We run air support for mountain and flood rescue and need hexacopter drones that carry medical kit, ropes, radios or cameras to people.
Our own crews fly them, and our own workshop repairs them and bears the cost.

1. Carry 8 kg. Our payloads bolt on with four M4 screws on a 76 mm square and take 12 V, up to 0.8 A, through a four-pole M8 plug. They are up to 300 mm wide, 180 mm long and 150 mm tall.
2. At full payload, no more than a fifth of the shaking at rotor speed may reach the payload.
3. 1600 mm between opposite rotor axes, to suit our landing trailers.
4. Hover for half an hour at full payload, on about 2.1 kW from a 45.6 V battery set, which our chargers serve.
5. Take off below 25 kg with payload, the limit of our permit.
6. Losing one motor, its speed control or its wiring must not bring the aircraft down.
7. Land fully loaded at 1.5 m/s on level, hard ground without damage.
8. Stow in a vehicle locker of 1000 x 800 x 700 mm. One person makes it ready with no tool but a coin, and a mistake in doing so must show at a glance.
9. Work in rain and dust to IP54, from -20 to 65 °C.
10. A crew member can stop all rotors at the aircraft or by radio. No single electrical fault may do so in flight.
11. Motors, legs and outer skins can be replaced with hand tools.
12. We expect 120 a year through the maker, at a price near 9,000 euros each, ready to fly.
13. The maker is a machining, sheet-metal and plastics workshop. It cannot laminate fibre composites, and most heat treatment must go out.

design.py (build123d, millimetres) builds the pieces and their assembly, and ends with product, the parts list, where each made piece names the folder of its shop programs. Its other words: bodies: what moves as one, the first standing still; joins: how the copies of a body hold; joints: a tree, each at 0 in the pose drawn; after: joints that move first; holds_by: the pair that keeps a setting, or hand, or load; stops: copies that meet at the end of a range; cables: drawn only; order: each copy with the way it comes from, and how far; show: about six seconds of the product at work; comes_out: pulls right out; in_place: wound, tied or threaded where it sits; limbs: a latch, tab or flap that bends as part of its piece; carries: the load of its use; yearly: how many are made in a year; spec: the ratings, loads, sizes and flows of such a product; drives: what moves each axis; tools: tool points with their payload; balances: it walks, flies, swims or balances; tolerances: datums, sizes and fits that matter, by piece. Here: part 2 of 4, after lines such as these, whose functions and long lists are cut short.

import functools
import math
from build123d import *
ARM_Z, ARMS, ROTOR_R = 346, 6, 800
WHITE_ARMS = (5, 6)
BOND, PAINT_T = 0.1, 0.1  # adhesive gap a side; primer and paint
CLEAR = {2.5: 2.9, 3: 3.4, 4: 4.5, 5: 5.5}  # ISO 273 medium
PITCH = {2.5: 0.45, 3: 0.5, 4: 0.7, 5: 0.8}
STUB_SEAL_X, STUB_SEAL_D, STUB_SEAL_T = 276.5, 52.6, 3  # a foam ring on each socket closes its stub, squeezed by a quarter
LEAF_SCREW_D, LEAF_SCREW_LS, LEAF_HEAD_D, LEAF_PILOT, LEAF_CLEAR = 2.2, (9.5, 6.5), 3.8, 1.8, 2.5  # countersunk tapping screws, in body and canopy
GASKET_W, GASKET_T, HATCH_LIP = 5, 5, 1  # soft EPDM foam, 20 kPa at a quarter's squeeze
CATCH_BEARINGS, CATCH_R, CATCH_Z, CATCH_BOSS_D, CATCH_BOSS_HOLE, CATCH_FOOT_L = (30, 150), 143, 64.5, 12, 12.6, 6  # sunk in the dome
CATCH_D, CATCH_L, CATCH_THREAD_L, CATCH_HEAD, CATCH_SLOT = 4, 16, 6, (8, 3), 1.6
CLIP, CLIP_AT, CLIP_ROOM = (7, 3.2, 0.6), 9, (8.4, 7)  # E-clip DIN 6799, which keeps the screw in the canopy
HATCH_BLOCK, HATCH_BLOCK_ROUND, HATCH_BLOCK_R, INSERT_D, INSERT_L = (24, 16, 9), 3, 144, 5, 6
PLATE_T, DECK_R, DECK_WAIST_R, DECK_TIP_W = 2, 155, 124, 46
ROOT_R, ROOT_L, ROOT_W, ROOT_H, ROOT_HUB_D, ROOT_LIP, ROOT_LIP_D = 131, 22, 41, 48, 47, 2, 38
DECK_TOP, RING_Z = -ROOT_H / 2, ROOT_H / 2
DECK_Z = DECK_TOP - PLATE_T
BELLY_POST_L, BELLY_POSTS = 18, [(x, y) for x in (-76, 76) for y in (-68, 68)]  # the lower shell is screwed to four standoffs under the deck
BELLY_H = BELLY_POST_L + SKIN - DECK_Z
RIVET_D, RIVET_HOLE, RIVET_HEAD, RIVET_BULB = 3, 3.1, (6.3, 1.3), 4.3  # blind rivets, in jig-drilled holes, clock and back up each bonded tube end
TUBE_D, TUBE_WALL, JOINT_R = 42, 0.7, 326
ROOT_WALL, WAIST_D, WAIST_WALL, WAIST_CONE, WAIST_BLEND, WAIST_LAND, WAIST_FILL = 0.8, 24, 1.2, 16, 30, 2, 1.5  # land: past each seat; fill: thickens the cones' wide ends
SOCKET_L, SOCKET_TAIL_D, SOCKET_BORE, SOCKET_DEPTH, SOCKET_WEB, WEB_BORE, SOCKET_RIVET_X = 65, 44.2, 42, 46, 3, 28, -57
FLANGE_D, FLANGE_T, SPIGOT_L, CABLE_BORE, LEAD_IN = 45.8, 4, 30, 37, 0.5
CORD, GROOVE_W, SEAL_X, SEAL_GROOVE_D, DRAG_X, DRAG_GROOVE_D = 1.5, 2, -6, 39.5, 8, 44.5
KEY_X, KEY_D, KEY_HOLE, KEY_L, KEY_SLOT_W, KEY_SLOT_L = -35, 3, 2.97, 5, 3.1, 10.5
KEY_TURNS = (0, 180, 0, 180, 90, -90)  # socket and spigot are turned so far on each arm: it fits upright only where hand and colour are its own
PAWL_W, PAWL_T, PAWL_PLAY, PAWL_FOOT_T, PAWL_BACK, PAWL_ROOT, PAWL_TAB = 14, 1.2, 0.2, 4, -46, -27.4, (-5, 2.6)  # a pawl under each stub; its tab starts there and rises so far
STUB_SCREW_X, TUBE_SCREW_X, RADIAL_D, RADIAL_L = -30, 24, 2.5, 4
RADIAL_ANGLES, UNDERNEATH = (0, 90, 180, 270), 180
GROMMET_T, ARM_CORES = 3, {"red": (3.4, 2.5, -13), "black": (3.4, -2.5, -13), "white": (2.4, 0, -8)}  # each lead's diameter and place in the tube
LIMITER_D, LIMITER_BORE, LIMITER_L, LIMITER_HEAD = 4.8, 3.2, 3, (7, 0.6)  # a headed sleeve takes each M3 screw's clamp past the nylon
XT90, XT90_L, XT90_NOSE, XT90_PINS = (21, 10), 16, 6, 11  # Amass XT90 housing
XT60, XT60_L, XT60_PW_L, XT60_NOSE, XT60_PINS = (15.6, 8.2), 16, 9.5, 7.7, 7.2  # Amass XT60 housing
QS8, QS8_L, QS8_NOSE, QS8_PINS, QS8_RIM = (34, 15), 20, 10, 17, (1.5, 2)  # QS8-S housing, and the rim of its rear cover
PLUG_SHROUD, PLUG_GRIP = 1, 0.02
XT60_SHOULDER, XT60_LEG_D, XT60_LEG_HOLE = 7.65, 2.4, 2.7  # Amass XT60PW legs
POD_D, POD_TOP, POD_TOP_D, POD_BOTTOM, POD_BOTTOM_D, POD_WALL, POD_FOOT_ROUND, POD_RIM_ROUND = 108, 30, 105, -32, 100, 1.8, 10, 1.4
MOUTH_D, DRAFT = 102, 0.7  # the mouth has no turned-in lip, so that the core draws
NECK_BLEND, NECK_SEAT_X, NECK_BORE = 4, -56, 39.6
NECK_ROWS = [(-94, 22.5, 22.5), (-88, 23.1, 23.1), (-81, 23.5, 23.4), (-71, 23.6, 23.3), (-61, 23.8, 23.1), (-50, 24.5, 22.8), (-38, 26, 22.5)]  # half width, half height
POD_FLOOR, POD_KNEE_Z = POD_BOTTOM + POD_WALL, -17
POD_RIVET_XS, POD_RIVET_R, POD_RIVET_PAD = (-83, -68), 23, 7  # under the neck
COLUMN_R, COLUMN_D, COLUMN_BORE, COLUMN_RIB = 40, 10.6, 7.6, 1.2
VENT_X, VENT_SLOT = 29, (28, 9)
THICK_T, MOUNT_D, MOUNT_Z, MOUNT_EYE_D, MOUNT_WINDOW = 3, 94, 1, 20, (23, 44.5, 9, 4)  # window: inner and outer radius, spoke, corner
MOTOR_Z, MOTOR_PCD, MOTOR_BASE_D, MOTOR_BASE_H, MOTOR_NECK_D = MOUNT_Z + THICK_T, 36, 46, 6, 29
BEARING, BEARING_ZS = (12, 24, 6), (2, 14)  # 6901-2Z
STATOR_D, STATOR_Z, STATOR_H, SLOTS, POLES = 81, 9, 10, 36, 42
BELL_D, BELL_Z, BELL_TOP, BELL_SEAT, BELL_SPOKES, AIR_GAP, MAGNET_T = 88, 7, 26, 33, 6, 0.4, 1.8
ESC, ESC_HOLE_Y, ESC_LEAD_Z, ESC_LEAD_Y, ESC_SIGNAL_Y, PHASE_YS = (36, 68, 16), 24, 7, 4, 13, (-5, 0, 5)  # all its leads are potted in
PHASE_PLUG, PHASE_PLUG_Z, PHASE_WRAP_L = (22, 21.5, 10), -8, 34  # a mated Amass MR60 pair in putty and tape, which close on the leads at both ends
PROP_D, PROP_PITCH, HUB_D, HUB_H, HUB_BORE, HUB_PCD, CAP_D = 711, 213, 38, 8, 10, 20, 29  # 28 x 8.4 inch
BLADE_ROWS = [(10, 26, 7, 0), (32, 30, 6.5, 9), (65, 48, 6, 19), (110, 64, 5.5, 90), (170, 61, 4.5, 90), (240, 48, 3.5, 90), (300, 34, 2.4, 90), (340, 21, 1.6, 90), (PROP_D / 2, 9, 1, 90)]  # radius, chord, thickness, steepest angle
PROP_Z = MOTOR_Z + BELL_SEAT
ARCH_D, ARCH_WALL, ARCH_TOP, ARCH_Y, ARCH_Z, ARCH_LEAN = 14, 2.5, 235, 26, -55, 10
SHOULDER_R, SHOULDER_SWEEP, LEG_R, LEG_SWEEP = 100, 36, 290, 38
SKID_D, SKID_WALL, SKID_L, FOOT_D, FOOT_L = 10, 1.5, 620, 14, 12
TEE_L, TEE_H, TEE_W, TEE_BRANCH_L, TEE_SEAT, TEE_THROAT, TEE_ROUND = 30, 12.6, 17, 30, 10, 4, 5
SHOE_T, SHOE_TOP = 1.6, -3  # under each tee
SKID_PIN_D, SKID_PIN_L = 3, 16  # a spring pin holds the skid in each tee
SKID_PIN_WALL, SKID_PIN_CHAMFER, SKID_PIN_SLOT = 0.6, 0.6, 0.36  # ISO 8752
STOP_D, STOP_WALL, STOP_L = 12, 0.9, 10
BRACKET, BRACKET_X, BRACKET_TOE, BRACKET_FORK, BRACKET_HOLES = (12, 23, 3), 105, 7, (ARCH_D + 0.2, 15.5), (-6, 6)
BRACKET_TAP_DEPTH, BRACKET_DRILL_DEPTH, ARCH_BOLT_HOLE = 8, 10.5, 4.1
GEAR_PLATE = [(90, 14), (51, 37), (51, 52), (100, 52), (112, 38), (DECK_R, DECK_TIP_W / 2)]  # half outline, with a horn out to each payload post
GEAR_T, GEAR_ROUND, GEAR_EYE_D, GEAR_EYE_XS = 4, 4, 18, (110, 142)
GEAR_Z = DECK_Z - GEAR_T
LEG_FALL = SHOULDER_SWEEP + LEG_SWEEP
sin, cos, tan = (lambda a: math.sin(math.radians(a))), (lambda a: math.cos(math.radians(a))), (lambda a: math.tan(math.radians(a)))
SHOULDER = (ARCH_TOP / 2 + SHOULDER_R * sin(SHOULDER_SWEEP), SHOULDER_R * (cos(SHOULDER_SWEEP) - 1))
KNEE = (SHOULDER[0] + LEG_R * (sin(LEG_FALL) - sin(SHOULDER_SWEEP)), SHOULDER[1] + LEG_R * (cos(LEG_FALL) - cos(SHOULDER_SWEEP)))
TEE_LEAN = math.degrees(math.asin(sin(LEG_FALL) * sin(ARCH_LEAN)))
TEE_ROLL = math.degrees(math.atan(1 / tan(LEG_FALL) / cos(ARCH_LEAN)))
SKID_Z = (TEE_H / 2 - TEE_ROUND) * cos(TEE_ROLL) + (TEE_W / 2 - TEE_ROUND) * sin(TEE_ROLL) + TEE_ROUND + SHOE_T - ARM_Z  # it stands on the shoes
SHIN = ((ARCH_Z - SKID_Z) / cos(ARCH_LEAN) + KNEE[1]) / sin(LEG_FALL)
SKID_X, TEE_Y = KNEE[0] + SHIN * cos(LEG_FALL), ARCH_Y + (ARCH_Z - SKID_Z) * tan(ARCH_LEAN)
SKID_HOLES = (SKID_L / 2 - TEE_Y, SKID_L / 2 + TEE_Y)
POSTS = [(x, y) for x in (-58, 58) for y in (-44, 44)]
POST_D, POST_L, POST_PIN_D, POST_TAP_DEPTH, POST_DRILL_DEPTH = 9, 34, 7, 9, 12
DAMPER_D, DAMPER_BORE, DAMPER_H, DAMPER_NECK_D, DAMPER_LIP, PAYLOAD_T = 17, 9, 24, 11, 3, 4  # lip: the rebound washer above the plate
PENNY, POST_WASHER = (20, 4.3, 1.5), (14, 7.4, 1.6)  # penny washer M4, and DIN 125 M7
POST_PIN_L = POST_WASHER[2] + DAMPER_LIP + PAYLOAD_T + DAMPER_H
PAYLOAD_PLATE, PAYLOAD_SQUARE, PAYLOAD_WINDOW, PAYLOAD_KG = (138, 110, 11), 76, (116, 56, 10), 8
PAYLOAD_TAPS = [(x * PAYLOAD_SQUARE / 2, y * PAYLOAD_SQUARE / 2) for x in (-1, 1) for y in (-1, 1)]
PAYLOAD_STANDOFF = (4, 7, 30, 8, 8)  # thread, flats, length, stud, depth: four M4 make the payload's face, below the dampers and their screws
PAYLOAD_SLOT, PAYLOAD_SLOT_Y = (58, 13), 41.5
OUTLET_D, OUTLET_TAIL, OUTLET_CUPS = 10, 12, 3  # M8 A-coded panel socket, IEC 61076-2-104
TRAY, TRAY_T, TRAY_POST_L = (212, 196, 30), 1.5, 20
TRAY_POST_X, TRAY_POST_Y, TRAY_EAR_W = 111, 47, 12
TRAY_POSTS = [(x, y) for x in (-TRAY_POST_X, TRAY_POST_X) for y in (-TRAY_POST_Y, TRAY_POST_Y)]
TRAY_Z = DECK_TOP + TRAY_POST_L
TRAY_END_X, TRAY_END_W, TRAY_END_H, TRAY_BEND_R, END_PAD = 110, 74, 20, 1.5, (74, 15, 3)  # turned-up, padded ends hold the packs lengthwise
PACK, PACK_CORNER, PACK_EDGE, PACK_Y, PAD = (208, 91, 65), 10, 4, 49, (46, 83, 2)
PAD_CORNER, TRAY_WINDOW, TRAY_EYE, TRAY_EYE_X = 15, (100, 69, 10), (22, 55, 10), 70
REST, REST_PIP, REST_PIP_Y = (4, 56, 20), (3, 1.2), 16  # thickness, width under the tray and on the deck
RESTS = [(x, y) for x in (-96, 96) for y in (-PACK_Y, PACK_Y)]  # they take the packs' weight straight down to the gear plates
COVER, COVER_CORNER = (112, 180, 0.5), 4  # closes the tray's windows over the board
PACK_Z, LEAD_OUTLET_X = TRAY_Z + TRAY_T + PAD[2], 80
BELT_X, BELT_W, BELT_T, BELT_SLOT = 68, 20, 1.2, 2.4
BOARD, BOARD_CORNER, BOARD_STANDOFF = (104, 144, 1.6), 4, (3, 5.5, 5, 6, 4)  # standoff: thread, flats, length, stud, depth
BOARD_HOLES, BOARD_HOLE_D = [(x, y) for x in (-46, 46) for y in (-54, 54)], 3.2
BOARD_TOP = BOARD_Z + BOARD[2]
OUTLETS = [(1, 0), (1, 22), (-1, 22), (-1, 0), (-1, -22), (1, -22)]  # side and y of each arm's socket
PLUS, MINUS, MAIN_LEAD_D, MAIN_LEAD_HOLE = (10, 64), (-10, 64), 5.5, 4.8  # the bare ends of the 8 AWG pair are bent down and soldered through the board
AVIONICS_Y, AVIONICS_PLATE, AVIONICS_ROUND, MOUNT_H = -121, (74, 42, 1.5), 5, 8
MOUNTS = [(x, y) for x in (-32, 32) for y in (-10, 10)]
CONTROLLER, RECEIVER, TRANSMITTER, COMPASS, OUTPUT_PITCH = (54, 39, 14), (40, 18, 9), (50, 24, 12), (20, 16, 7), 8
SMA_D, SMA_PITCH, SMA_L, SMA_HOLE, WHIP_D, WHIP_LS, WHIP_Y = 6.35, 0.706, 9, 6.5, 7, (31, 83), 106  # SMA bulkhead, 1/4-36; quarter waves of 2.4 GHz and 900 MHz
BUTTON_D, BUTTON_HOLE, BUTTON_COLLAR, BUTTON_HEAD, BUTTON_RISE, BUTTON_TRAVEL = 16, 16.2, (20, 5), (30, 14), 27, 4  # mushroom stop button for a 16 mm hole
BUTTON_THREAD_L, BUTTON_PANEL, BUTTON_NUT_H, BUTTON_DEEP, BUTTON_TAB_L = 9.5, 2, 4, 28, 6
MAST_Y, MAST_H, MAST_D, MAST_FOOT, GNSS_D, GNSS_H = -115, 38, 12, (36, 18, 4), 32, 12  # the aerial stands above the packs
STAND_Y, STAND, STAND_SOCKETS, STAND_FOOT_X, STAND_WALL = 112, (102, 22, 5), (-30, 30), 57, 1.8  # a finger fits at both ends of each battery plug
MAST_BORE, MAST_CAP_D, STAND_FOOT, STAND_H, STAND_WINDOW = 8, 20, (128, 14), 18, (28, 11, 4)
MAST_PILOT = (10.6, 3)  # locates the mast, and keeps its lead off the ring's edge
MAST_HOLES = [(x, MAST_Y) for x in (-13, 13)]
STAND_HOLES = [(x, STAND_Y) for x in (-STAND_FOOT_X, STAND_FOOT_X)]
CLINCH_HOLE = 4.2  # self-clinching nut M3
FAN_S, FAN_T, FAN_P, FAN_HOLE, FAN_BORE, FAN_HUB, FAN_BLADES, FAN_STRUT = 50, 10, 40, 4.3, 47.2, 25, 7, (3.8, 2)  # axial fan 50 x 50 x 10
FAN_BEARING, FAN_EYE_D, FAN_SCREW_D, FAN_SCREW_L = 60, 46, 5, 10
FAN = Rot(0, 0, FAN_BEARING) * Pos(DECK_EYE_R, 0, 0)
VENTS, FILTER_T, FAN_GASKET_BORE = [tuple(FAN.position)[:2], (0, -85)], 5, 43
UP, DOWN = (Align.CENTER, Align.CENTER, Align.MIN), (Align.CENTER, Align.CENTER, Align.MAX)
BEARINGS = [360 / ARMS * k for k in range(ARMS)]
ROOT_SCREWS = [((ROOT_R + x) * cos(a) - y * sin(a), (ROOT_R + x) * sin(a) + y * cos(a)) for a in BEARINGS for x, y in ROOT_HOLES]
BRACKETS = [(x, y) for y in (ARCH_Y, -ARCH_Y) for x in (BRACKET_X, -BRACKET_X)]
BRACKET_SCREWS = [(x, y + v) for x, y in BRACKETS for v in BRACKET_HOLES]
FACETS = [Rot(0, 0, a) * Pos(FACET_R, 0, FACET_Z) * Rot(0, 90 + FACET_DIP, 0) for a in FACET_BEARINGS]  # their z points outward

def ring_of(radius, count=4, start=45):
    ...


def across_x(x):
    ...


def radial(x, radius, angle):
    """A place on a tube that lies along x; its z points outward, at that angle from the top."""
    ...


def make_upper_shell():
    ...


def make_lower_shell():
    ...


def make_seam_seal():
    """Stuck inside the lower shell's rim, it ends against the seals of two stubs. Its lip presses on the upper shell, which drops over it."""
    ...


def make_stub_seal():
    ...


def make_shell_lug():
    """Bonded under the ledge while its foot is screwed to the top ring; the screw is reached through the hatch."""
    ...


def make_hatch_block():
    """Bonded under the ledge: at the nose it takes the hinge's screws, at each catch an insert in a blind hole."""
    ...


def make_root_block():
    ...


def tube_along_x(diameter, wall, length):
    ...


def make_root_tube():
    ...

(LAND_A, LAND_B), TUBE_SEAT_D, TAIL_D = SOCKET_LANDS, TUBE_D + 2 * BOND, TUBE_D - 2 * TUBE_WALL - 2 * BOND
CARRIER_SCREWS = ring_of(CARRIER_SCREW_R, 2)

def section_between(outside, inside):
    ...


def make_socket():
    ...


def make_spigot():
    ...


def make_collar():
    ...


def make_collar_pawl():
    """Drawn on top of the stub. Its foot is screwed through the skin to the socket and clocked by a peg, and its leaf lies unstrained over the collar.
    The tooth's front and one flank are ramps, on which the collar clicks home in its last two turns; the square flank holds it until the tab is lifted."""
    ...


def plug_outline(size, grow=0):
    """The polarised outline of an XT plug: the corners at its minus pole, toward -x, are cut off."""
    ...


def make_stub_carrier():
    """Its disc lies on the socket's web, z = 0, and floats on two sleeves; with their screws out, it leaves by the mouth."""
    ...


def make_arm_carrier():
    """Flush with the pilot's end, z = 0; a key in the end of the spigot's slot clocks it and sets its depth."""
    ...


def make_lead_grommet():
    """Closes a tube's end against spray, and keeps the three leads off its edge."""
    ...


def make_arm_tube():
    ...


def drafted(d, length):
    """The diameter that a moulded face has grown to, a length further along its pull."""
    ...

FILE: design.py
@functools.cache
def pod_outside():
    with BuildPart() as pod:
        with BuildSketch(Plane.XZ) as section:
            with BuildLine():
                upper = TangentArc((POD_D / 2, 0), (POD_TOP_D / 2, POD_TOP), tangent=(0, 1))
                lower = TangentArc((POD_D / 2, 0), (POD_BOTTOM_D / 2, POD_BOTTOM), tangent=(0, -1))
                Polyline(upper @ 1, (0, POD_TOP), (0, POD_BOTTOM), lower @ 1)
            make_face()
            fillet(section.vertices().group_by(Axis.Y)[0].sort_by(Axis.X)[-1], POD_FOOT_ROUND)
        revolve(axis=Axis.Z)
        for x, half_w, half_h in NECK_ROWS:
            with BuildSketch(across_x(x)):
                Ellipse(half_w, half_h)
        loft()
        fillet(pod.edges(Select.NEW).filter_by(GeomType.BSPLINE), NECK_BLEND)
        fillet(pod.edges().filter_by(GeomType.CIRCLE).group_by(Axis.Z)[-1], POD_RIM_ROUND)
    return pod.part


@functools.cache
def pod_room():
    """The cup's inside, less four columns that carry the motor plate, each ribbed to the wall."""
    knee = (drafted(MOUTH_D, POD_KNEE_Z - POD_TOP) / 2, POD_KNEE_Z)
    with BuildPart() as room:
        with BuildSketch(Plane.XZ) as section:
            Polygon((0, POD_FLOOR), (POD_BOTTOM_D / 2 - POD_WALL + 0.3, POD_FLOOR), knee, (drafted(MOUTH_D, 1) / 2, POD_TOP + 1), (0, POD_TOP + 1), align=None)
            fillet(section.vertices().group_by(Axis.Y)[0].sort_by(Axis.X)[-1], POD_FOOT_ROUND - POD_WALL)
        revolve(axis=Axis.Z)
        with PolarLocations(COLUMN_R, 4, 45):
            with Locations((0, 0, MOUNT_Z)):
                Cone(drafted(COLUMN_D, -POD_BOTTOM) / 2, COLUMN_D / 2, MOUNT_Z - POD_BOTTOM, align=DOWN, mode=Mode.SUBTRACT)
        for a in range(45, 360, 90):
            with BuildSketch(Plane.YZ.rotated((0, 0, a)).offset(COLUMN_R)):
                with Locations((0, MOUNT_Z - 1)):
                    Trapezoid(drafted(COLUMN_RIB, -POD_BOTTOM), -POD_BOTTOM, 90 - DRAFT, align=(Align.CENTER, Align.MAX))
            extrude(amount=POD_D / 2 - COLUMN_R, mode=Mode.SUBTRACT)
    return room.part


def pod_bore(at_mouth=TUBE_SEAT_D, at_shoulder=TUBE_SEAT_D):
    """The tube's seat in the neck, which is bored parallel, and the way for the leads beyond it."""
    mouth = NECK_ROWS[0][0] - 1
    with BuildPart() as bore:
        revolve(section_between([(mouth, at_mouth), (NECK_SEAT_X, at_shoulder), (NECK_SEAT_X, NECK_BORE), (-COLUMN_R, drafted(NECK_BORE, NECK_SEAT_X + COLUMN_R))], [(mouth, 0), (-COLUMN_R, 0)]), Axis.X)
    return bore.part


def pod_holes():
    """From below: the wells for the plate screws, the ESC's screw holes, two slots that vent and drain, and the rivets' holes and pads."""
    well = MOUNT_Z - LIMITER_L - POD_BOTTOM + 1
    with BuildPart() as holes:
        with Locations(*[(x, y, MOUNT_Z - LIMITER_L) for x, y in ring_of(COLUMN_R)]):
            Cone(drafted(COLUMN_BORE, well) / 2, COLUMN_BORE / 2, well, align=DOWN)
            Cylinder(LIMITER_D / 2, LIMITER_L, align=UP)
        with Locations(*[(x, 0, -POD_RIVET_R) for x in POD_RIVET_XS]):
            Cylinder(POD_RIVET_PAD / 2, 1, align=DOWN)
            Cylinder(RIVET_HOLE / 2, 4, align=UP)
        with BuildSketch(Plane.XY.offset(POD_FLOOR)):
            with Locations((-VENT_X, 0), (VENT_X, 0)):
                SlotOverall(*VENT_SLOT, rotation=90)
            with Locations((0, -ESC_HOLE_Y), (0, ESC_HOLE_Y)):
                Circle(CLEAR[3] / 2)
        extrude(amount=-POD_WALL - 1)
    return holes.part


def make_pod():
    with BuildPart() as pod:
        add(pod_outside())
        for hollow in (pod_room(), pod_bore(), pod_holes()):
            add(hollow, mode=Mode.SUBTRACT)
    return pod.part


def make_motor_plate():
    inner, outer, spoke, corner = MOUNT_WINDOW
    with BuildSketch() as windows:
        Circle(outer)
        Circle(inner, mode=Mode.SUBTRACT)
        with PolarLocations(0, 2, 45, 180):
            Rectangle(MOUNT_D, spoke, mode=Mode.SUBTRACT)
        fillet(windows.vertices().filter_by(lambda v: min(abs(v.X), abs(v.Y)) > 1), corner)
    with BuildPart() as plate:
        with BuildSketch():
            Circle(MOUNT_D / 2)
            add(windows.sketch, mode=Mode.SUBTRACT)
            Circle(MOUNT_EYE_D / 2, mode=Mode.SUBTRACT)
            with Locations(*ring_of(MOTOR_PCD / 2)):
                Circle(CLEAR[4] / 2, mode=Mode.SUBTRACT)
            with Locations(*ring_of(COLUMN_R)):
                Circle(3 / 2, mode=Mode.SUBTRACT)
        extrude(amount=THICK_T)
    return plate.part


def make_motor_base():
    with BuildPart() as base:
        Cylinder(MOTOR_BASE_D / 2, MOTOR_BASE_H, align=UP)
        Cylinder(MOTOR_NECK_D / 2, BEARING_ZS[1] + BEARING[2], align=UP)
        Hole(BEARING[1] / 2 - 1.2)
        Cylinder(BEARING[1] / 2, BEARING_ZS[0] + BEARING[2], align=UP, mode=Mode.SUBTRACT)
        with Locations((0, 0, BEARING_ZS[1])):
            Cylinder(BEARING[1] / 2, BEARING[2], align=UP, mode=Mode.SUBTRACT)
        with Locations(*ring_of(MOTOR_PCD / 2)):
            Hole(4 / 2)
    return base.part


def make_motor_stator():
    """A spoked hub, the laminated ring and its wound teeth."""
    yoke = STATOR_D / 2 - 10
    with BuildPart() as stator:
        with BuildSketch(Plane.XY.offset(STATOR_Z)):
            Circle(STATOR_D / 2)
            Circle(STATOR_D / 2 - 1, mode=Mode.SUBTRACT)
            Circle(yoke)
            Circle(yoke - 3, mode=Mode.SUBTRACT)
            with PolarLocations(0, 3, 0, 180):
                Rectangle(2 * yoke - 2, 3)
            Circle(MOTOR_NECK_D / 2 + 2)
            Circle(MOTOR_NECK_D / 2, mode=Mode.SUBTRACT)
        extrude(amount=STATOR_H)
        with Locations((0, 0, STATOR_Z + STATOR_H / 2)):
            with PolarLocations(yoke + 4.5, SLOTS, 180 / SLOTS):
                Box(9.6, 4.4, STATOR_H + 4)
    return stator.part


def make_motor_bell():
    """The spoked bell with its steel ring, magnets, shaft, retaining washer and propeller seat."""
    magnets = STATOR_D / 2 + AIR_GAP
    with BuildPart() as bell:
        with BuildSketch(Plane.XY.offset(BELL_Z)):
            Circle(BELL_D / 2)
            Circle(magnets + MAGNET_T, mode=Mode.SUBTRACT)
        extrude(amount=BELL_TOP - BELL_Z)
        with Locations((0, 0, STATOR_Z)):
            with PolarLocations(magnets, POLES):
                Box(MAGNET_T + 0.2, 4.8, STATOR_H, align=(Align.MIN, Align.CENTER, Align.MIN))
        with BuildSketch(Plane.XY.offset(BELL_TOP)):
            Circle(BELL_D / 2)
            Circle(magnets - 1, mode=Mode.SUBTRACT)
            with PolarLocations(0, BELL_SPOKES // 2, 0, 180):
                Rectangle(BELL_D - 4, 6)
        extrude(amount=-2.5)
        with BuildSketch(Plane.XZ):
            low, high, land = BEARING_ZS[0], BEARING_ZS[1] + BEARING[2], BEARING[0] / 2 + 1.5
            Polygon((0, 0.5), (land, 0.5), (land, low), (BEARING[0] / 2, low), (BEARING[0] / 2, high), (land, high), (land, high + 2), (CAP_D / 2 + 1, high + 2), (CAP_D / 2 + 1, BELL_SEAT),
                    (HUB_BORE / 2 - 0.05, BELL_SEAT), (HUB_BORE / 2 - 0.05, BELL_SEAT + 4.5), (HUB_BORE / 2 - 0.55, BELL_SEAT + 5), (0, BELL_SEAT + 5), align=None)
        revolve(axis=Axis.Z)
        with Locations(*[(x, y, BELL_SEAT) for x, y in ring_of(HUB_PCD / 2)]):
            Hole(3 / 2, 7)
    return bell.part


def make_esc():
    with BuildPart() as esc:
        with BuildSketch():
            RectangleRounded(*ESC[:2], 4)
        extrude(amount=ESC[2])
        with Locations((0, 0, ESC[2])):
            with GridLocations(0, 7, 1, 9):
                Box(ESC[0], 4, 3, align=DOWN, mode=Mode.SUBTRACT)
        with Locations((0, -ESC_HOLE_Y), (0, ESC_HOLE_Y)):
            Cylinder(3 / 2, 6, align=UP, mode=Mode.SUBTRACT)
    return esc.part


def make_phase_plug():
    """It hangs in the three phase leads, which lie along x."""
    with BuildPart() as plug:
        for side in (-1, 1):
            for x, size in ((PHASE_PLUG[0] / 2, PHASE_PLUG[1:]), (PHASE_WRAP_L / 2, (2 * PHASE_YS[-1] + 4, 4))):
                with BuildSketch(across_x(side * x)):
                    SlotOverall(*size)
            loft()
        with BuildSketch(Plane.YZ):
            SlotOverall(*PHASE_PLUG[1:])
        extrude(amount=PHASE_PLUG[0] / 2, both=True)
    return plug.part


def propeller(hand):
    """Two blades of even pitch; hand 1 turns anticlockwise from above."""
    with BuildPart() as blade:
        for radius, chord, thick, steepest in BLADE_ROWS:
            angle = min(math.degrees(math.atan(PROP_PITCH / (2 * math.pi * radius))), steepest)
            at = lambda c, t: Vector(hand * (c * chord * cos(angle) - t * thick * sin(angle)), (c + 0.1) * chord * sin(angle) + t * thick * cos(angle) + HUB_H / 2)
            with BuildSketch(across_x(radius)):
                with BuildLine():
                    foil = Spline([at(c, t) for c, t in [(-0.6, -0.1), (-0.25, 0.3), (0.1, 0.5), (0.33, 0.3), (0.4, -0.1), (0.33, -0.4), (0.1, -0.45), (-0.25, -0.35), (-0.6, -0.25)]])
                    Line(foil @ 1, foil @ 0)
                make_face()
        loft()
    with BuildPart() as prop:
        Cylinder(HUB_D / 2, HUB_H, align=UP)
        with PolarLocations(0, 2):
            add(blade.part)
        Hole(HUB_BORE / 2)
        with Locations(*ring_of(HUB_PCD / 2)):
            Hole(3.2 / 2)
    return prop.part


def make_propeller_ccw():
    return propeller(1)


def make_propeller_cw():
    return propeller(-1)


def make_propeller_cap():
    with BuildPart() as cap:
        with BuildSketch():
            Circle(CAP_D / 2)
            Circle(HUB_BORE / 2, mode=Mode.SUBTRACT)
            with Locations(*ring_of(HUB_PCD / 2)):
                Circle(CLEAR[3] / 2, mode=Mode.SUBTRACT)
        extrude(amount=PLATE_T)
    return cap.part


# ---------------------------------------------------------------- landing gear

def make_gear_plate():
    """Backs the deck inboard of a side arm's root, and carries payload posts and packs to where both arches bear on it."""
    with BuildPart() as plate:
        with BuildSketch() as outline:
            Polygon(*[(x, -y) for x, y in GEAR_PLATE], *GEAR_PLATE[::-1], align=None)
            fillet(outline.vertices(), GEAR_ROUND)
            with Locations(*ROOT_SCREWS[:4]):
                Circle(CLEAR[3] / 2, mode=Mode.SUBTRACT)
            with Locations(*[(x, y) for x, y in BRACKET_SCREWS + POSTS if x > 0]):
                Circle(CLEAR[4] / 2, mode=Mode.SUBTRACT)
            with Locations(*[(x, 0) for x in GEAR_EYE_XS]):
                Circle(GEAR_EYE_D / 2, mode=Mode.SUBTRACT)
        extrude(amount=GEAR_T)
    return plate.part


def make_arch_bracket():
    """A fork round the cross bolt, which lies along y at the origin; the arch rocks in it as it springs."""
    top = GEAR_Z - ARCH_Z
    with BuildPart() as bracket:
        with BuildSketch(Plane.XY.offset(-BRACKET_TOE)):
            RectangleRounded(*BRACKET)
        extrude(amount=BRACKET_TOE + top)
        with Locations((0, 0, -BRACKET_TOE)):
            Box(BRACKET[0], *BRACKET_FORK, align=UP, mode=Mode.SUBTRACT)
        with Locations(Plane.XZ):
            Hole(ARCH_BOLT_HOLE / 2)
        with Locations(*[(0, v, top) for v in BRACKET_HOLES]):
            Hole(4 / 2, BRACKET_DRILL_DEPTH)
    return bracket.part


def make_arch():
    """Bent soft, freshly quenched (W temper), then aged to T6; it is never bent or straightened once it is hard."""
    with BuildPart() as arch:
        with BuildLine(Plane.XZ) as path:
            TangentArc((ARCH_TOP / 2, 0), SHOULDER, tangent=(1, 0))
            TangentArc(SHOULDER, KNEE, tangent=(cos(SHOULDER_SWEEP), -sin(SHOULDER_SWEEP)))
            PolarLine(KNEE, SHIN - TEE_SEAT, -LEG_FALL)
            mirror(about=Plane.YZ)
            Line((-ARCH_TOP / 2, 0), (ARCH_TOP / 2, 0))
        with BuildSketch(path.wire() ^ 0):
            Circle(ARCH_D / 2)
            Circle(ARCH_D / 2 - ARCH_WALL, mode=Mode.SUBTRACT)
        sweep(path=path.wire())
        with Locations(*[radial(x, 0, 90 - ARCH_LEAN) for x in (-BRACKET_X, BRACKET_X)]):
            Hole(ARCH_BOLT_HOLE / 2, ARCH_D)
    return arch.part


def tee_outline(beyond=0):
    """The side view; beyond carries its three mouths further out."""
    with BuildSketch() as outline:
        Rectangle(TEE_L + 2 * beyond, TEE_H)
        Rectangle(TEE_W, TEE_BRANCH_L + beyond, rotation=TEE_LEAN, align=(Align.CENTER, Align.MIN))
        fillet(outline.vertices().filter_by(lambda v: abs(v.X) < TEE_L / 2 - 1 and abs(v.Y - TEE_H / 2) < 0.01), TEE_THROAT)
    return outline.sketch


TEE_MOUTH, TEE_ENDS = Rot(0, -TEE_LEAN, 0) * Pos(0, 0, TEE_BRANCH_L), [Rot(0, a, 0) * Pos(0, 0, TEE_L / 2) for a in (90, -90)]


def make_tee():
    """The skid runs along x; the leg rises toward z, leaning to -x."""
    with BuildPart() as tee:
        with BuildSketch(Plane.XZ):
            add(tee_outline(2 * TEE_ROUND))
        extrude(amount=TEE_W / 2, both=True)
        fillet(tee.faces().filter_by(Axis.Y).edges(), TEE_ROUND)
        with BuildSketch(Plane.XZ):
            add(tee_outline())
        extrude(amount=TEE_W / 2, both=True, mode=Mode.INTERSECT)
        with Locations(*TEE_ENDS):
            CounterSinkHole(SKID_D / 2 + BOND, SKID_D / 2 + BOND + LEAD_IN, TEE_L / 2, 90)
        with Locations(TEE_MOUTH):
            CounterSinkHole(ARCH_D / 2 + BOND, ARCH_D / 2 + BOND + LEAD_IN, TEE_BRANCH_L - TEE_SEAT, 90)
        with Locations(Plane.XZ):
            Hole(SKID_PIN_D / 2)
    return tee.part


def make_glide_shoe():
    """Cradles a tee's underside; its round edges let the foot slide outward as the arch springs."""
    with BuildPart() as shoe:
        with BuildSketch(Plane.YZ):
            for grow, mode in ((SHOE_T, Mode.ADD), (BOND, Mode.SUBTRACT)):
                RectangleRounded(TEE_W + 2 * grow, TEE_H + 2 * grow, TEE_ROUND + grow, mode=mode)
            with Locations((0, SHOE_TOP)):
                Rectangle(2 * TEE_W, TEE_H, align=(Align.CENTER, Align.MAX), mode=Mode.INTERSECT)
        extrude(amount=TEE_L / 2, both=True)
    return shoe.part


def make_skid():
    with BuildPart() as skid:
        add(tube_along_x(SKID_D, SKID_WALL, SKID_L))
        with Locations(*[radial(x, 0, 90) for x in SKID_HOLES]):
            Hole(SKID_PIN_D / 2)
    return skid.part


def make_skid_stop():
    return tube_along_x(STOP_D, STOP_WALL, STOP_L)


def make_skid_cap():
    with BuildPart() as cap:
        with Locations((0, 0, (FOOT_D - SKID_D) / 2)):
            Cylinder(FOOT_D / 2, FOOT_L, align=DOWN)
        fillet(cap.edges().group_by(Axis.Z)[-1], 2.5)
        Cylinder(SKID_D / 2 - 0.25, FOOT_L, align=DOWN, mode=Mode.SUBTRACT)
    return cap.part


# ---------------------------------------------------------------- payload mount

def make_payload_post():
    with BuildPart() as post:
        Cylinder(POST_D / 2, POST_L, align=UP)
        Cylinder(POST_PIN_D / 2, POST_PIN_L, align=DOWN)
        ends = post.edges().filter_by(GeomType.CIRCLE).group_by(Axis.Z)
        chamfer(ends[0] + ends[-1], LEAD_IN)
        with Locations(Pos(0, 0, POST_L), Pos(0, 0, -POST_PIN_L) * Rot(180, 0, 0)):
            Cylinder(4 / 2, POST_DRILL_DEPTH, align=DOWN, mode=Mode.SUBTRACT)
    return post.part


def make_payload_damper():
    """The plate rests on z = 0. Only the foot grips the post's pin; the rest stands clear of it."""
    with BuildPart() as damper:
        Cylinder(DAMPER_D / 2, DAMPER_H, align=DOWN)
        Cylinder(DAMPER_NECK_D / 2, PAYLOAD_T - 0.2, align=UP)
        Hole(POST_PIN_D / 2)
        with Locations((0, 0, DAMPER_LIP - DAMPER_H)):
            Cylinder(DAMPER_BORE / 2, DAMPER_H + PAYLOAD_T, align=UP, mode=Mode.SUBTRACT)
    return damper.part

def make_payload_plate():
    with BuildPart() as plate:
        with BuildSketch():
            RectangleRounded(*PAYLOAD_PLATE)
            RectangleRounded(*PAYLOAD_WINDOW, mode=Mode.SUBTRACT)
            with Locations((0, PAYLOAD_SLOT_Y), (0, -PAYLOAD_SLOT_Y)):
                SlotOverall(*PAYLOAD_SLOT, mode=Mode.SUBTRACT)
            with Locations(*POSTS):
                Circle(DAMPER_NECK_D / 2, mode=Mode.SUBTRACT)
            with Locations(*PAYLOAD_TAPS):
                Circle(4 / 2, mode=Mode.SUBTRACT)
        extrude(amount=PAYLOAD_T)
    return plate.part


def make_payload_outlet():
    """Its flange seats on z = 0, and the plug comes from below."""
    with BuildPart() as outlet:
        Cylinder(OUTLET_D / 2, OUTLET_TAIL, align=UP)
        Cylinder(13 / 2, 3, align=DOWN)
        with Locations((0, 0, 4)):
            Cylinder(8 / 2, 7, align=DOWN, mode=Mode.SUBTRACT)
            Cylinder(5.4 / 2, 6.5, align=DOWN)
        with Locations(*ring_of(1.75)):
            Cylinder(0.7, OUTLET_TAIL + OUTLET_CUPS, align=UP)
            Cylinder(0.5, 3, align=DOWN, mode=Mode.SUBTRACT)
    return outlet.part


# ---------------------------------------------------------------- supply and avionics

def tray_outline(reach=TRAY_END_X - TRAY_BEND_R):
    """The flat of the tray; its two ends reach so far."""
    with BuildSketch() as outline:
        RectangleRounded(*TRAY)
        Rectangle(2 * reach, TRAY_END_W)
        with Locations((0, -TRAY_POST_Y), (0, TRAY_POST_Y)):  # ears, so that the screws stand beside the packs
            SlotOverall(2 * TRAY_POST_X + TRAY_EAR_W, TRAY_EAR_W)
        fillet(outline.vertices().filter_by(lambda v: abs(abs(v.X) - TRAY[0] / 2) < 0.01 and abs(v.Y) < TRAY_POST_Y + TRAY_EAR_W), TRAY_T)
        with Locations(*[(x, y) for x in (-BELT_X, BELT_X) for y in (-TRAY[1] / 2, TRAY[1] / 2)]):  # the straps pass here
            RectangleRounded(BELT_W + 2, TRAY[1] - 2 * PACK_Y - PACK[1], 1.5, mode=Mode.SUBTRACT)
        with GridLocations(2 * BELT_X, 2 * PACK_Y - PACK[1] - BELT_SLOT, 2, 2):
            RectangleRounded(BELT_W + 2, BELT_SLOT, 0.8, mode=Mode.SUBTRACT)
        with Locations((0, -PACK_Y), (0, PACK_Y)):
            RectangleRounded(*TRAY_WINDOW, mode=Mode.SUBTRACT)
            with Locations((-TRAY_EYE_X, 0), (TRAY_EYE_X, 0)):
                RectangleRounded(*TRAY_EYE, mode=Mode.SUBTRACT)
        with Locations(*TRAY_POSTS, *[(x, y + v) for x, y in RESTS for v in (-REST_PIP_Y, REST_PIP_Y)]):
            Circle(CLEAR[3] / 2, mode=Mode.SUBTRACT)
    return outline.sketch


def make_battery_tray():
    with BuildPart() as tray:
        extrude(tray_outline(), TRAY_T)
        with BuildSketch(Plane.XZ) as end:
            with Locations((TRAY_END_X - TRAY_BEND_R, TRAY_T + TRAY_BEND_R)):
                Circle(TRAY_BEND_R + TRAY_T)
                Circle(TRAY_BEND_R, mode=Mode.SUBTRACT)
                Rectangle(TRAY_END_H, TRAY_END_H, align=(Align.MIN, Align.MAX), mode=Mode.INTERSECT)
            with Locations((TRAY_END_X, TRAY_T + TRAY_BEND_R)):
                Rectangle(TRAY_T, TRAY_END_H - TRAY_T - TRAY_BEND_R, align=Align.MIN)
            mirror(end.sketch_local, Plane.YZ)
        extrude(amount=TRAY_END_W / 2, both=True)
    return tray.part


def make_tray_rest():
    """Stands on the deck, z = 0; it is bonded under the tray, where two pips locate it."""
    thick, top, foot = REST
    with BuildPart() as rest:
        with BuildSketch(Plane.YZ):
            Polygon((-foot / 2, 0), (foot / 2, 0), (top / 2, TRAY_POST_L - 2), (top / 2, TRAY_POST_L), (-top / 2, TRAY_POST_L), (-top / 2, TRAY_POST_L - 2), align=None)
        extrude(amount=thick / 2, both=True)
        with Locations((0, -REST_PIP_Y, TRAY_POST_L), (0, REST_PIP_Y, TRAY_POST_L)):
            Cylinder(REST_PIP[0] / 2, REST_PIP[1], align=UP)
    return rest.part


def make_board_cover():
    with BuildPart() as cover:
        with BuildSketch():
            RectangleRounded(*COVER[:2], COVER_CORNER)
        extrude(amount=COVER[2])
    return cover.part


def make_end_pad():
    with BuildPart() as pad:
        Box(*END_PAD, align=UP)
    return pad.part


def make_battery_pad():
    with BuildPart() as pad:
        with BuildSketch():
            RectangleRounded(*PAD[:2], PAD_CORNER)
        extrude(amount=PAD[2])
    return pad.part


def make_battery():
    with BuildPart() as pack:
        with BuildSketch():
            RectangleRounded(*PACK[:2], PACK_CORNER)
        extrude(amount=PACK[2])
        fillet(pack.edges().group_by(Axis.Z)[-1], PACK_EDGE)
        with Locations((LEAD_OUTLET_X, 0, PACK[2])):
            Box(12, 20, 8, align=(Align.MIN, Align.CENTER, Align.MIN))
    return pack.part


def make_battery_strap():
    low, high = TRAY_Z - PACK_Z, PACK[2]
    with BuildPart() as strap:
        with BuildSketch(Plane.YZ) as loop:
            with Locations((0, (low + high) / 2)):
                Rectangle(PACK[1] + 2 * BELT_T, high - low + 2 * BELT_T)
                fillet(loop.vertices().group_by(Axis.Y)[-1], PACK_EDGE + BELT_T)
                fillet(loop.vertices().group_by(Axis.Y)[0], BELT_T)
        extrude(amount=BELT_W / 2, both=True)
        with BuildSketch(Plane.YZ) as inside:
            with Locations((0, (low + high) / 2)):
                Rectangle(PACK[1], high - low)
            fillet(inside.vertices().group_by(Axis.Y)[-1], PACK_EDGE)
        extrude(amount=BELT_W / 2, both=True, mode=Mode.SUBTRACT)
    return strap.part


def make_distribution_board():
    with BuildPart() as board:
        with BuildSketch():
            RectangleRounded(*BOARD[:2], BOARD_CORNER)
            with Locations(*BOARD_HOLES):
                Circle(BOARD_HOLE_D / 2, mode=Mode.SUBTRACT)
            with Locations(PLUS, MINUS):
                Circle(MAIN_LEAD_HOLE / 2, mode=Mode.SUBTRACT)
            with Locations(*[(side * (BOARD[0] / 2 - XT60_SHOULDER), y) for side, y in OUTLETS]):
                with GridLocations(0, XT60_PINS, 1, 2):
                    Circle(XT60_LEG_HOLE / 2, mode=Mode.SUBTRACT)
        extrude(amount=BOARD[2])
    return board.part


def make_avionics_plate():
    with BuildPart() as plate:
        with BuildSketch():
            RectangleRounded(*AVIONICS_PLATE[:2], AVIONICS_ROUND)
            with Locations(*MOUNTS):
                Circle(CLEAR[3] / 2, mode=Mode.SUBTRACT)
        extrude(amount=AVIONICS_PLATE[2])
    return plate.part


def make_gnss_mast():
    with BuildPart() as mast:
        with BuildSketch():
            SlotOverall(*MAST_FOOT[:2])
            with Locations(*[(x, 0) for x, _ in MAST_HOLES]):
                Circle(CLEAR[3] / 2, mode=Mode.SUBTRACT)
        extrude(amount=MAST_FOOT[2])
        Cylinder(MAST_D / 2, MAST_H, align=UP)
        Cylinder(MAST_PILOT[0] / 2, MAST_PILOT[1], align=DOWN)
        with Locations((0, 0, MAST_H)):
            Cone(MAST_D / 2, MAST_CAP_D / 2, MAST_D, align=DOWN)
        Hole(MAST_BORE / 2)
    return mast.part


def make_plug_stand():
    """Holds the two battery sockets upright, and their rims down on the top ring."""
    sockets = [(x, 0) for x in STAND_SOCKETS]
    with BuildPart() as stand:
        with BuildSketch():
            RectangleRounded(*STAND)
            SlotOverall(*STAND_FOOT)
            with Locations(*[(x, 0) for x, _ in STAND_HOLES]):
                Circle(CLEAR[3] / 2, mode=Mode.SUBTRACT)
        extrude(amount=MAST_FOOT[2])
        for grow, height, mode in ((STAND_WALL, STAND_H, Mode.ADD), (2 * BOND, STAND_H, Mode.SUBTRACT), (QS8_RIM[0] + 2 * BOND, QS8_RIM[1], Mode.SUBTRACT)):
            with BuildSketch():
                with Locations(*sockets):
                    add(plug_outline(QS8, grow), rotation=180)
            extrude(amount=height, mode=mode)
    return stand.part


def make_fan_frame():
    """Its outlet, with the struts, lies on z = 0."""
    with BuildPart() as frame:
        with BuildSketch():
            RectangleRounded(FAN_S, FAN_S, 4.2)
            Circle(FAN_BORE / 2, mode=Mode.SUBTRACT)
            with GridLocations(FAN_P, FAN_P, 2, 2):
                Circle(FAN_HOLE / 2, mode=Mode.SUBTRACT)
        extrude(amount=FAN_T)
        with BuildSketch():
            Circle(FAN_HUB / 2)
            with PolarLocations(0, 3, -90):
                Rectangle(FAN_S / 2 - 0.5, FAN_STRUT[0], align=(Align.MIN, Align.CENTER))
        extrude(amount=FAN_STRUT[1])
    return frame.part


def make_fan_wheel():
    low, high = FAN_STRUT[1] + 0.4, FAN_T - 0.5
    with BuildPart() as wheel:
        with Locations((0, 0, (low + high) / 2)):
            Cylinder(FAN_HUB / 2, high - low)
            with PolarLocations(FAN_HUB / 2 - 1, FAN_BLADES):
                with Locations(Rot(38, 0, 0)):
                    Box((FAN_BORE - FAN_HUB) / 2, 9.5, 0.8, align=(Align.MIN, Align.CENTER, Align.CENTER))
    return wheel.part


def make_fan_gasket():
    return sleeve(FAN_S, FAN_GASKET_BORE, GASKET_T)


def make_vent_filter():
    with BuildPart() as pad:
        Cylinder(FAN_S / 2, FILTER_T, align=UP)
    return pad.part


def module(size, sockets):
    """A bought electronic unit: its case, with plug openings in the -y side."""
    with BuildPart() as case:
        with BuildSketch():
            RectangleRounded(*size[:2], 3)
        extrude(amount=size[2])
        chamfer(case.edges().group_by(Axis.Z)[-1], 1)
        with Locations((0, -size[1] / 2, size[2] / 2)):
            with GridLocations(11, 0, sockets, 1):
                Box(9, 2, 4, mode=Mode.SUBTRACT)
    return case.part


def make_flight_controller():
    """Sensor and radio sockets lie in its long sides, the eight outputs in its ends."""
    with BuildPart() as controller:
        add(module(CONTROLLER, 4))
        with Locations((0, CONTROLLER[1] / 2, CONTROLLER[2] / 2)):
            with GridLocations(11, 0, 4, 1):
                Box(9, 2, 4, mode=Mode.SUBTRACT)
        with Locations((0, 0, CONTROLLER[2] / 2)):
            with GridLocations(CONTROLLER[0], OUTPUT_PITCH, 2, 4):
                Box(2, 5, 4, mode=Mode.SUBTRACT)
    return controller.part


def make_gnss_receiver():
    with BuildPart() as puck:
        Cylinder(GNSS_D / 2, GNSS_H, align=UP)
        fillet(puck.edges().group_by(Axis.Z)[-1], 4)
    return puck.part


def whip(length):
    """A quarter-wave aerial on its bulkhead, which seats on z = 0."""
    with BuildPart() as aerial:
        Cylinder(WHIP_D / 2, length + SMA_L, align=UP)
        fillet(aerial.edges().group_by(Axis.Z)[-1], 2.5)
        Cylinder(WHIP_D / 2 + 1.5, SMA_L, align=UP)
        Cylinder(SMA_D / 2, SMA_L, align=DOWN)
    return aerial.part


def make_stop_body():
    """Its collar seats on z = 0."""
    with BuildPart() as body:
        Cylinder(BUTTON_COLLAR[0] / 2, BUTTON_COLLAR[1], align=UP)
        fillet(body.edges().group_by(Axis.Z)[-1], 1.2)
        Cylinder(BUTTON_D / 2, BUTTON_THREAD_L, align=DOWN)
        with Locations((0, 0, BUTTON_COLLAR[1])):
            Hole(0.41 * BUTTON_D + 0.15, BUTTON_TRAVEL + 1)
    return body.part


def make_stop_head():
    with BuildPart() as head:
        with Locations((0, 0, BUTTON_RISE)):
            Cylinder(BUTTON_HEAD[0] / 2, BUTTON_HEAD[1], align=DOWN)
        fillet(head.edges().group_by(Axis.Z)[-1], BUTTON_HEAD[1] / 2)
        fillet(head.edges().group_by(Axis.Z)[0], 1.5)
        with Locations((0, 0, BUTTON_COLLAR[1] - 0.8)):
            Cylinder(0.41 * BUTTON_D, BUTTON_HEAD[1], align=UP)
    return head.part


def make_stop_nut():
    with BuildPart() as nut:
        with Locations((0, 0, -BUTTON_PANEL - BUTTON_NUT_H / 2)):
            Cylinder(BUTTON_COLLAR[0] / 2, BUTTON_NUT_H)
            with PolarLocations(BUTTON_COLLAR[0] / 2, 12):
                Cylinder(1, BUTTON_NUT_H, mode=Mode.SUBTRACT)
            Cylinder(BUTTON_D / 2, BUTTON_NUT_H, mode=Mode.SUBTRACT)
    return nut.part


def make_stop_contacts():
    """A coupling on the body's end, and three contact blocks with their solder tabs, which are sleeved once the leads are on."""
    with BuildPart() as contacts:
        with Locations((0, 0, -BUTTON_THREAD_L)):
            Box(BUTTON_COLLAR[0], BUTTON_COLLAR[0], 6, align=DOWN)
            fillet(contacts.edges().filter_by(Axis.Z), 2)
            with GridLocations(0, 6, 1, 3):
                Box(17.8, 5.7, BUTTON_DEEP - BUTTON_THREAD_L, align=DOWN)
        with Locations((0, 0, -BUTTON_DEEP)):
            with GridLocations(13.3, 6, 2, 3):
                Box(0.5, 2.8, BUTTON_TAB_L, align=DOWN)
    return contacts.part


def xt_female(size, length, nose, grip=PLUG_GRIP):
    """The live half of an XT pair: its body lies below z = 0, its nose above."""
    with BuildPart() as plug:
        extrude(plug_outline(size), -length)
        extrude(plug_outline(size, grip - PLUG_SHROUD), nose)
        chamfer(plug.faces().sort_by(Axis.Z)[-1].edges(), LEAD_IN)
    return plug.part


def xt_male(size, length, nose):
    with BuildPart() as plug:
        extrude(plug_outline(size), length)
        extrude(plug_outline(size, -PLUG_SHROUD), nose, mode=Mode.SUBTRACT)
        chamfer(plug.faces().sort_by(Axis.Z)[0].inner_wires()[0].edges(), LEAD_IN)
    return plug.part


def make_supply_socket():
    with BuildPart() as socket:
        add(xt_male(QS8, QS8_L, QS8_NOSE))
        with BuildSketch(Plane.XY.offset(QS8_L)):
            add(plug_outline(QS8, QS8_RIM[0]))
        extrude(amount=-QS8_RIM[1])
    return socket.part


def make_board_socket():
    with BuildPart() as socket:
        add(xt_female(XT60, XT60_PW_L, XT60_NOSE))
        with BuildSketch(Plane.XZ):
            with Locations((-XT60_PINS / 2, -XT60_SHOULDER), (XT60_PINS / 2, -XT60_SHOULDER)):
                Circle(XT60_LEG_D / 2)
        extrude(amount=XT60[1] / 2 + BOARD[2] + 1)
    return socket.part


# ---------------------------------------------------------------- standard parts

def button_screw(d, length):
    """ISO 7380"""
    head, high, key = {2.5: (4.7, 1.4, 1.5), 3: (5.7, 1.65, 2), 4: (7.6, 2.2, 2.5), 5: (9.5, 2.75, 3)}[d]
    with BuildPart() as screw:
        with BuildSketch(Plane.XZ):
            with BuildLine():
                Polyline((0.75 * key, high), (0, high), (0, -length), (0.38 * d, -length), (d / 2, 0.12 * d - length), (d / 2, 0), (head / 2, 0), (head / 2, 0.15 * high))
                RadiusArc((head / 2, 0.15 * high), (0.75 * key, high), -0.55 * head)
            make_face()
        revolve(axis=Axis.Z)
        with BuildSketch(Plane.XY.offset(high)):
            RegularPolygon(key / 2, 6, major_radius=False)
        extrude(amount=-0.7 * high, mode=Mode.SUBTRACT)
    return screw.part


def cap_screw(d, length):
    """ISO 4762"""
    head, key = {3: (5.5, 2.5), 4: (7, 3)}[d]
    with BuildPart() as screw:
        Cylinder(head / 2, d, align=UP)
        Cylinder(d / 2, length, align=DOWN)
        chamfer(screw.edges().group_by(Axis.Z)[0], 0.12 * d)
        with BuildSketch(Plane.XY.offset(d)):
            RegularPolygon(key / 2, 6, major_radius=False)
        extrude(amount=-0.55 * d, mode=Mode.SUBTRACT)
    return screw.part


def countersunk_screw(d, length, head, key):
    with BuildPart() as screw:
        Cone(d / 2, head / 2, (head - d) / 2, align=DOWN)
        Cylinder(d / 2, length, align=DOWN)
        chamfer(screw.edges().group_by(Axis.Z)[0], 0.12 * d)
        with BuildSketch():
            RegularPolygon(key / 2, 6, major_radius=False)
        extrude(amount=-0.4 * d, mode=Mode.SUBTRACT)
    return screw.part


def make_catch_screw():
    """A captive panel screw with a slot for a coin, and a groove for its clip."""
    with BuildPart() as screw:
        Cylinder(CATCH_HEAD[0] / 2, CATCH_HEAD[1], align=UP)
        Cylinder(CATCH_D / 2, CATCH_L, align=DOWN)
        ends = screw.edges().group_by(Axis.Z)
        chamfer(ends[0] + ends[-1], LEAD_IN)
        with BuildSketch(Plane.XY.offset(-CLIP_AT)):
            Circle(CATCH_D)
            Circle(CLIP[1] / 2, mode=Mode.SUBTRACT)
        extrude(amount=CLIP[2] + 0.05, mode=Mode.SUBTRACT)
        with Locations((0, 0, CATCH_HEAD[1])):
            Box(CATCH_HEAD[0], CATCH_SLOT, CATCH_SLOT, align=DOWN, mode=Mode.SUBTRACT)
    return screw.part


def make_catch_clip():
    """Its mouth opens toward +x."""
    with BuildPart() as clip:
        with BuildSketch():
            Circle(CLIP[0] / 2)
            Circle(CLIP[1] / 2, mode=Mode.SUBTRACT)
            Rectangle(CLIP[0], 0.85 * CLIP[1], align=(Align.MIN, Align.CENTER), mode=Mode.SUBTRACT)
        extrude(amount=CLIP[2])
    return clip.part


def blind_rivet(grip):
    """As set, with the end of its mandrel inside."""
    (head, crown), mandrel, tail = RIVET_HEAD, RIVET_D / 3, -grip - RIVET_D
    with BuildPart() as rivet:
        with BuildSketch(Plane.XZ):
            with BuildLine():
                Polyline((mandrel, crown), (mandrel, crown / 3), (0, crown / 3), (0, tail - 0.4 * RIVET_D), (mandrel, tail - 0.4 * RIVET_D), (0.54 * RIVET_D, tail),
                         (RIVET_BULB / 2, -grip - 0.4 * RIVET_D), (RIVET_BULB / 2, -grip - 0.3), (RIVET_D / 2, -grip), (RIVET_D / 2, 0), (head / 2, 0), (head / 2, crown / 3))
                RadiusArc((head / 2, crown / 3), (mandrel, crown), -head)
            make_face()
        revolve(axis=Axis.Z)
    return rivet.part


def make_limiter():
    """Its head bears on z = 0."""
    with BuildPart() as limiter:
        Cylinder(LIMITER_HEAD[0] / 2, LIMITER_HEAD[1], align=UP)
        Cylinder(LIMITER_D / 2, LIMITER_L, align=DOWN)
        Hole(LIMITER_BORE / 2)
    return limiter.part


def hexagon(flats, high, bore):
    """A nut or through-tapped standoff on z = 0."""
    with BuildPart() as part:
        with BuildSketch():
            RegularPolygon(flats / 2, 6, major_radius=False)
        extrude(amount=high)
        Hole(bore / 2)
    return part.part


def standoff(d, flats, length, stud, depth):
    """Male-female; its hexagon stands on z = 0, and the stud points down."""
    with BuildPart() as part:
        Cylinder(0.59 * flats, length, align=UP)
        chamfer(part.edges().filter_by(GeomType.CIRCLE), 0.08 * flats)  # turned ends, which cut the hexagon's corners
        with BuildSketch():
            RegularPolygon(flats / 2, 6, major_radius=False, rotation=30)
        extrude(amount=length, mode=Mode.INTERSECT)
        with Locations((0, 0, length)):
            Cylinder(d / 2, depth, align=DOWN, mode=Mode.SUBTRACT)  # female thread, at its major diameter
        Cylinder(d / 2 - 0.65 * PITCH[d], 1.5 * PITCH[d], align=DOWN)  # undercut
        with Locations((0, 0, -1.5 * PITCH[d])):
            Cylinder(d / 2, stud - 1.5 * PITCH[d], align=DOWN)  # stud
        chamfer(part.edges().group_by(Axis.Z)[0], 0.6 * PITCH[d])
    return part.part


def sleeve(outside, bore, high):
    with BuildPart() as part:
        Cylinder(outside / 2, high, align=UP)
        Hole(bore / 2)
    return part.part


def make_clinch_nut():
    with BuildPart() as nut:
        Cylinder(6.3 / 2, 1.5, align=UP)
        Cylinder(CLINCH_HOLE / 2, 0.9, align=DOWN)
        Hole(3 / 2)
    return nut.part


def make_insert():
    with BuildPart() as insert:
        Cylinder(INSERT_D / 2, INSERT_L, align=DOWN)
        Hole(CATCH_D / 2)
    return insert.part


def pin(d, length):
    with BuildPart() as part:
        Cylinder(d / 2, length, align=UP)
        chamfer(part.edges().filter_by(GeomType.CIRCLE), d / 10)
    return part.part


def make_skid_pin():
    with BuildPart() as part:
        with Locations((0, 0, -SKID_PIN_L / 2)):
            Cylinder(SKID_PIN_D / 2, SKID_PIN_L)
            chamfer(part.edges().filter_by(GeomType.CIRCLE), SKID_PIN_CHAMFER, 0.5 * SKID_PIN_WALL)
            Cylinder(SKID_PIN_D / 2 - SKID_PIN_WALL, SKID_PIN_L, mode=Mode.SUBTRACT)
        with Locations((0, -SKID_PIN_D / 2, -SKID_PIN_L / 2)):
            Box(SKID_PIN_SLOT, SKID_PIN_D, SKID_PIN_L, mode=Mode.SUBTRACT)
    return part.part


def o_ring(bore):
    with BuildPart() as ring:
        Torus((bore + CORD) / 2, CORD / 2)
    return ring.part


def make_avionics_damper():
    with BuildPart() as damper:
        Cylinder(4, MOUNT_H, align=UP)
        Cylinder(3 / 2, 5, align=DOWN)
        with Locations((0, 0, MOUNT_H)):
            Cylinder(3 / 2, 5.2, align=DOWN, mode=Mode.SUBTRACT)
    return damper.part


# ---------------------------------------------------------------- places

BODY = Pos(0, 0, ARM_Z)
FLIP, ALONG_X = Rot(180, 0, 0), Plane.YZ.location
ARM = [BODY * Rot(0, 0, a) for a in BEARINGS]
JOINT = [arm * Pos(JOINT_R, 0, 0) for arm in ARM]
KEYED = [joint * Rot(turn, 0, 0) for joint, turn in zip(JOINT, KEY_TURNS)]
PAWLS = [joint * Rot(UNDERNEATH, 0, 0) for joint in JOINT]
POD = [arm * Pos(ROTOR_R, 0, 0) for arm in ARM]
MOTOR = [pod * Pos(0, 0, MOTOR_Z) for pod in POD]
PROP = [pod * Pos(0, 0, PROP_Z) * Rot(0, 0, 90) for pod in POD]
RED, WHITE = [k for k in range(ARMS) if k + 1 not in WHITE_ARMS], [k - 1 for k in WHITE_ARMS]
CATCH = [BODY * Rot(0, 0, a) * Pos(CATCH_R, 0, CATCH_Z) for a in CATCH_BEARINGS]
BUTTON, WHIPS = BODY * FACETS[1], [BODY * FACETS[0], BODY * FACETS[2], BODY * Pos(0, WHIP_Y, -BELLY_H) * FLIP]
SIDES = [BODY, BODY * Rot(0, 0, 180)]
ARCHES = [side * Pos(0, ARCH_Y, ARCH_Z) * Rot(ARCH_LEAN, 0, 0) for side in SIDES]
ARCH_BOLTS = [BODY * Pos(x, y, ARCH_Z) * Rot(-math.copysign(90, y), 0, 0) for x, y in BRACKETS]  # their z points away from the other arch
SKIDS = [BODY * Pos(side * SKID_X, 0, SKID_Z) * Rot(0, -side * TEE_ROLL, 0) * Rot(0, 0, -90) for side in (1, -1)]  # their x points to the nose
SKID_PINS = [skid * radial(x, SKID_PIN_L / 2, side * 90) * Rot(0, 0, 90) for skid, side in zip(SKIDS, (1, -1)) for x in (-TEE_Y, TEE_Y)]  # from inboard
TEES = [skid * Pos(end * TEE_Y, 0, 0) * Rot(0, 0, 90 - 90 * end) for end in (-1, 1) for skid in SKIDS]
GROMMET_XS = (ROOT_R + ROOT_LIP, ROTOR_R + NECK_SEAT_X - GROMMET_T)
BOARD_SOCKETS = [BODY * Pos(side * BOARD[0] / 2, y, BOARD_TOP + XT60[1] / 2) * Rot(0, 0, 90 - 90 * side) * ALONG_X for side, y in OUTLETS]
RING_TOP = RING_Z + PLATE_T
PACK_PLUG_Z = RING_TOP + QS8_L
PACKS = [side * Pos(0, PACK_Y, PACK_Z) for side in SIDES]
PACK_SOCKETS = [BODY * Pos(x, STAND_Y, PACK_PLUG_Z) * Rot(0, 0, 180) for x in STAND_SOCKETS]
FAN_PLACE = BODY * FAN * Pos(0, 0, DECK_Z) * FLIP
AVIONICS_Z = DECK_TOP + MOUNT_H
CONTROLLER_Z = AVIONICS_Z + AVIONICS_PLATE[2] + CONTROLLER[2] / 2


def on(place, points, z, turn=Location()):
    return [place * Pos(x, y, z) * turn for x, y in points]


if __name__ == "__main__":
    seam_seal, stub_seal = make_seam_seal(), make_stub_seal()
    hatch_block, root_block, root_tube, socket, spigot, collar = make_hatch_block(), make_root_block(), make_root_tube(), make_socket(), make_spigot(), make_collar()
    insert, catch_screw, catch_clip, pawl, lug, limiter = make_insert(), make_catch_screw(), make_catch_clip(), make_collar_pawl(), make_shell_lug(), make_limiter()
    shoe, tray_rest, vent_filter, rebound_washer, belly_post = make_glide_shoe(), make_tray_rest(), make_vent_filter(), sleeve(DAMPER_D, POST_PIN_D, DAMPER_LIP), hexagon(5.5, BELLY_POST_L, 3)
    stub_carrier, arm_carrier, arm_tube, pod, motor_plate, esc, cap = make_stub_carrier(), make_arm_carrier(), make_arm_tube(), make_pod(), make_motor_plate(), make_esc(), make_propeller_cap()
    motor_base, stator, bell, prop_cw, prop_ccw = make_motor_base(), make_motor_stator(), make_motor_bell(), make_propeller_cw(), make_propeller_ccw()
    outer_ring, inner_ring = sleeve(BEARING[1], 15.9, BEARING[2]), sleeve(15.8, BEARING[0], BEARING[2])
    gear_plate, bracket, arch, tee, skid, skid_stop, skid_cap = make_gear_plate(), make_arch_bracket(), make_arch(), make_tee(), make_skid(), make_skid_stop(), make_skid_cap()
    post, damper, pad, end_pad, battery, strap = make_payload_post(), make_payload_damper(), make_battery_pad(), make_end_pad(), make_battery(), make_battery_strap()
    avionics_damper, control_whip, whip_nut = make_avionics_damper(), whip(WHIP_LS[0]), hexagon(8, 2, SMA_D)
    xt90_female, xt90_male, xt60_female, xt60_male = xt_female(XT90, XT90_L, XT90_NOSE, 0), xt_male(XT90, XT90_L, XT90_NOSE), make_board_socket(), xt_male(XT60, XT60_L, XT60_NOSE)
    phase_plug, qs8_female, qs8_male = make_phase_plug(), xt_female(QS8, QS8_L, QS8_NOSE), make_supply_socket()
    radial_screw, pawl_screw, m4x8, fan_screw = button_screw(RADIAL_D, RADIAL_L), button_screw(RADIAL_D, RADIAL_L + PAWL_FOOT_T), button_screw(4, 8), button_screw(FAN_SCREW_D, FAN_SCREW_L)
    m3x5, m3x6, m3x8, m3x16 = [button_screw(3, length) for length in (5, 6, 8, 16)]
    root_screw, gear_screw, arch_bolt, m4x12 = cap_screw(3, 8), cap_screw(3, 12), cap_screw(4, 30), button_screw(4, 12)
    block_rivet, socket_rivet, pod_rivet = [blind_rivet(radius - TUBE_D / 2 + wall) for radius, wall in ((ROOT_HUB_D / 2, ROOT_WALL), (SOCKET_TAIL_D / 2, ROOT_WALL), (POD_RIVET_R, TUBE_WALL))]
    body_leaf_screw, canopy_leaf_screw = [countersunk_screw(LEAF_SCREW_D, length, LEAF_HEAD_D, 1.3) for length in LEAF_SCREW_LS]
    key_pin, skid_pin, clinch_nut, grommet = pin(KEY_D, KEY_L), make_skid_pin(), make_clinch_nut(), make_lead_grommet()
    seal, drag_ring, arch_nut, washer = o_ring(SEAL_GROOVE_D), o_ring(DRAG_GROOVE_D - 2 * CORD), hexagon(7, 5, 4), sleeve(*PENNY)
    damper_washer, tray_post, board_post, payload_standoff = sleeve(*POST_WASHER), hexagon(5.5, TRAY_POST_L, 3), standoff(*BOARD_STANDOFF), standoff(*PAYLOAD_STANDOFF)
    carrier_sleeves = [spot for keyed in KEYED for spot in on(keyed * ALONG_X, CARRIER_SCREWS, LIMITER_L - SOCKET_DEPTH)]

    column_sleeves = [spot for place in POD for spot in on(place, ring_of(COLUMN_R), MOUNT_Z - LIMITER_L, FLIP)]
    plain_roots = [spot for k, spot in enumerate(ROOT_SCREWS) if k // 4 % 3]
    assembly = Compound(children=[
        BODY * make_upper_shell(),  # Upper shell-1
        BODY * make_lower_shell(),  # Lower shell-1
        *[arm * seam_seal for arm in ARM],  # Seam seal
        *[arm * across_x(STUB_SEAL_X).location * stub_seal for arm in ARM],  # Stub seal
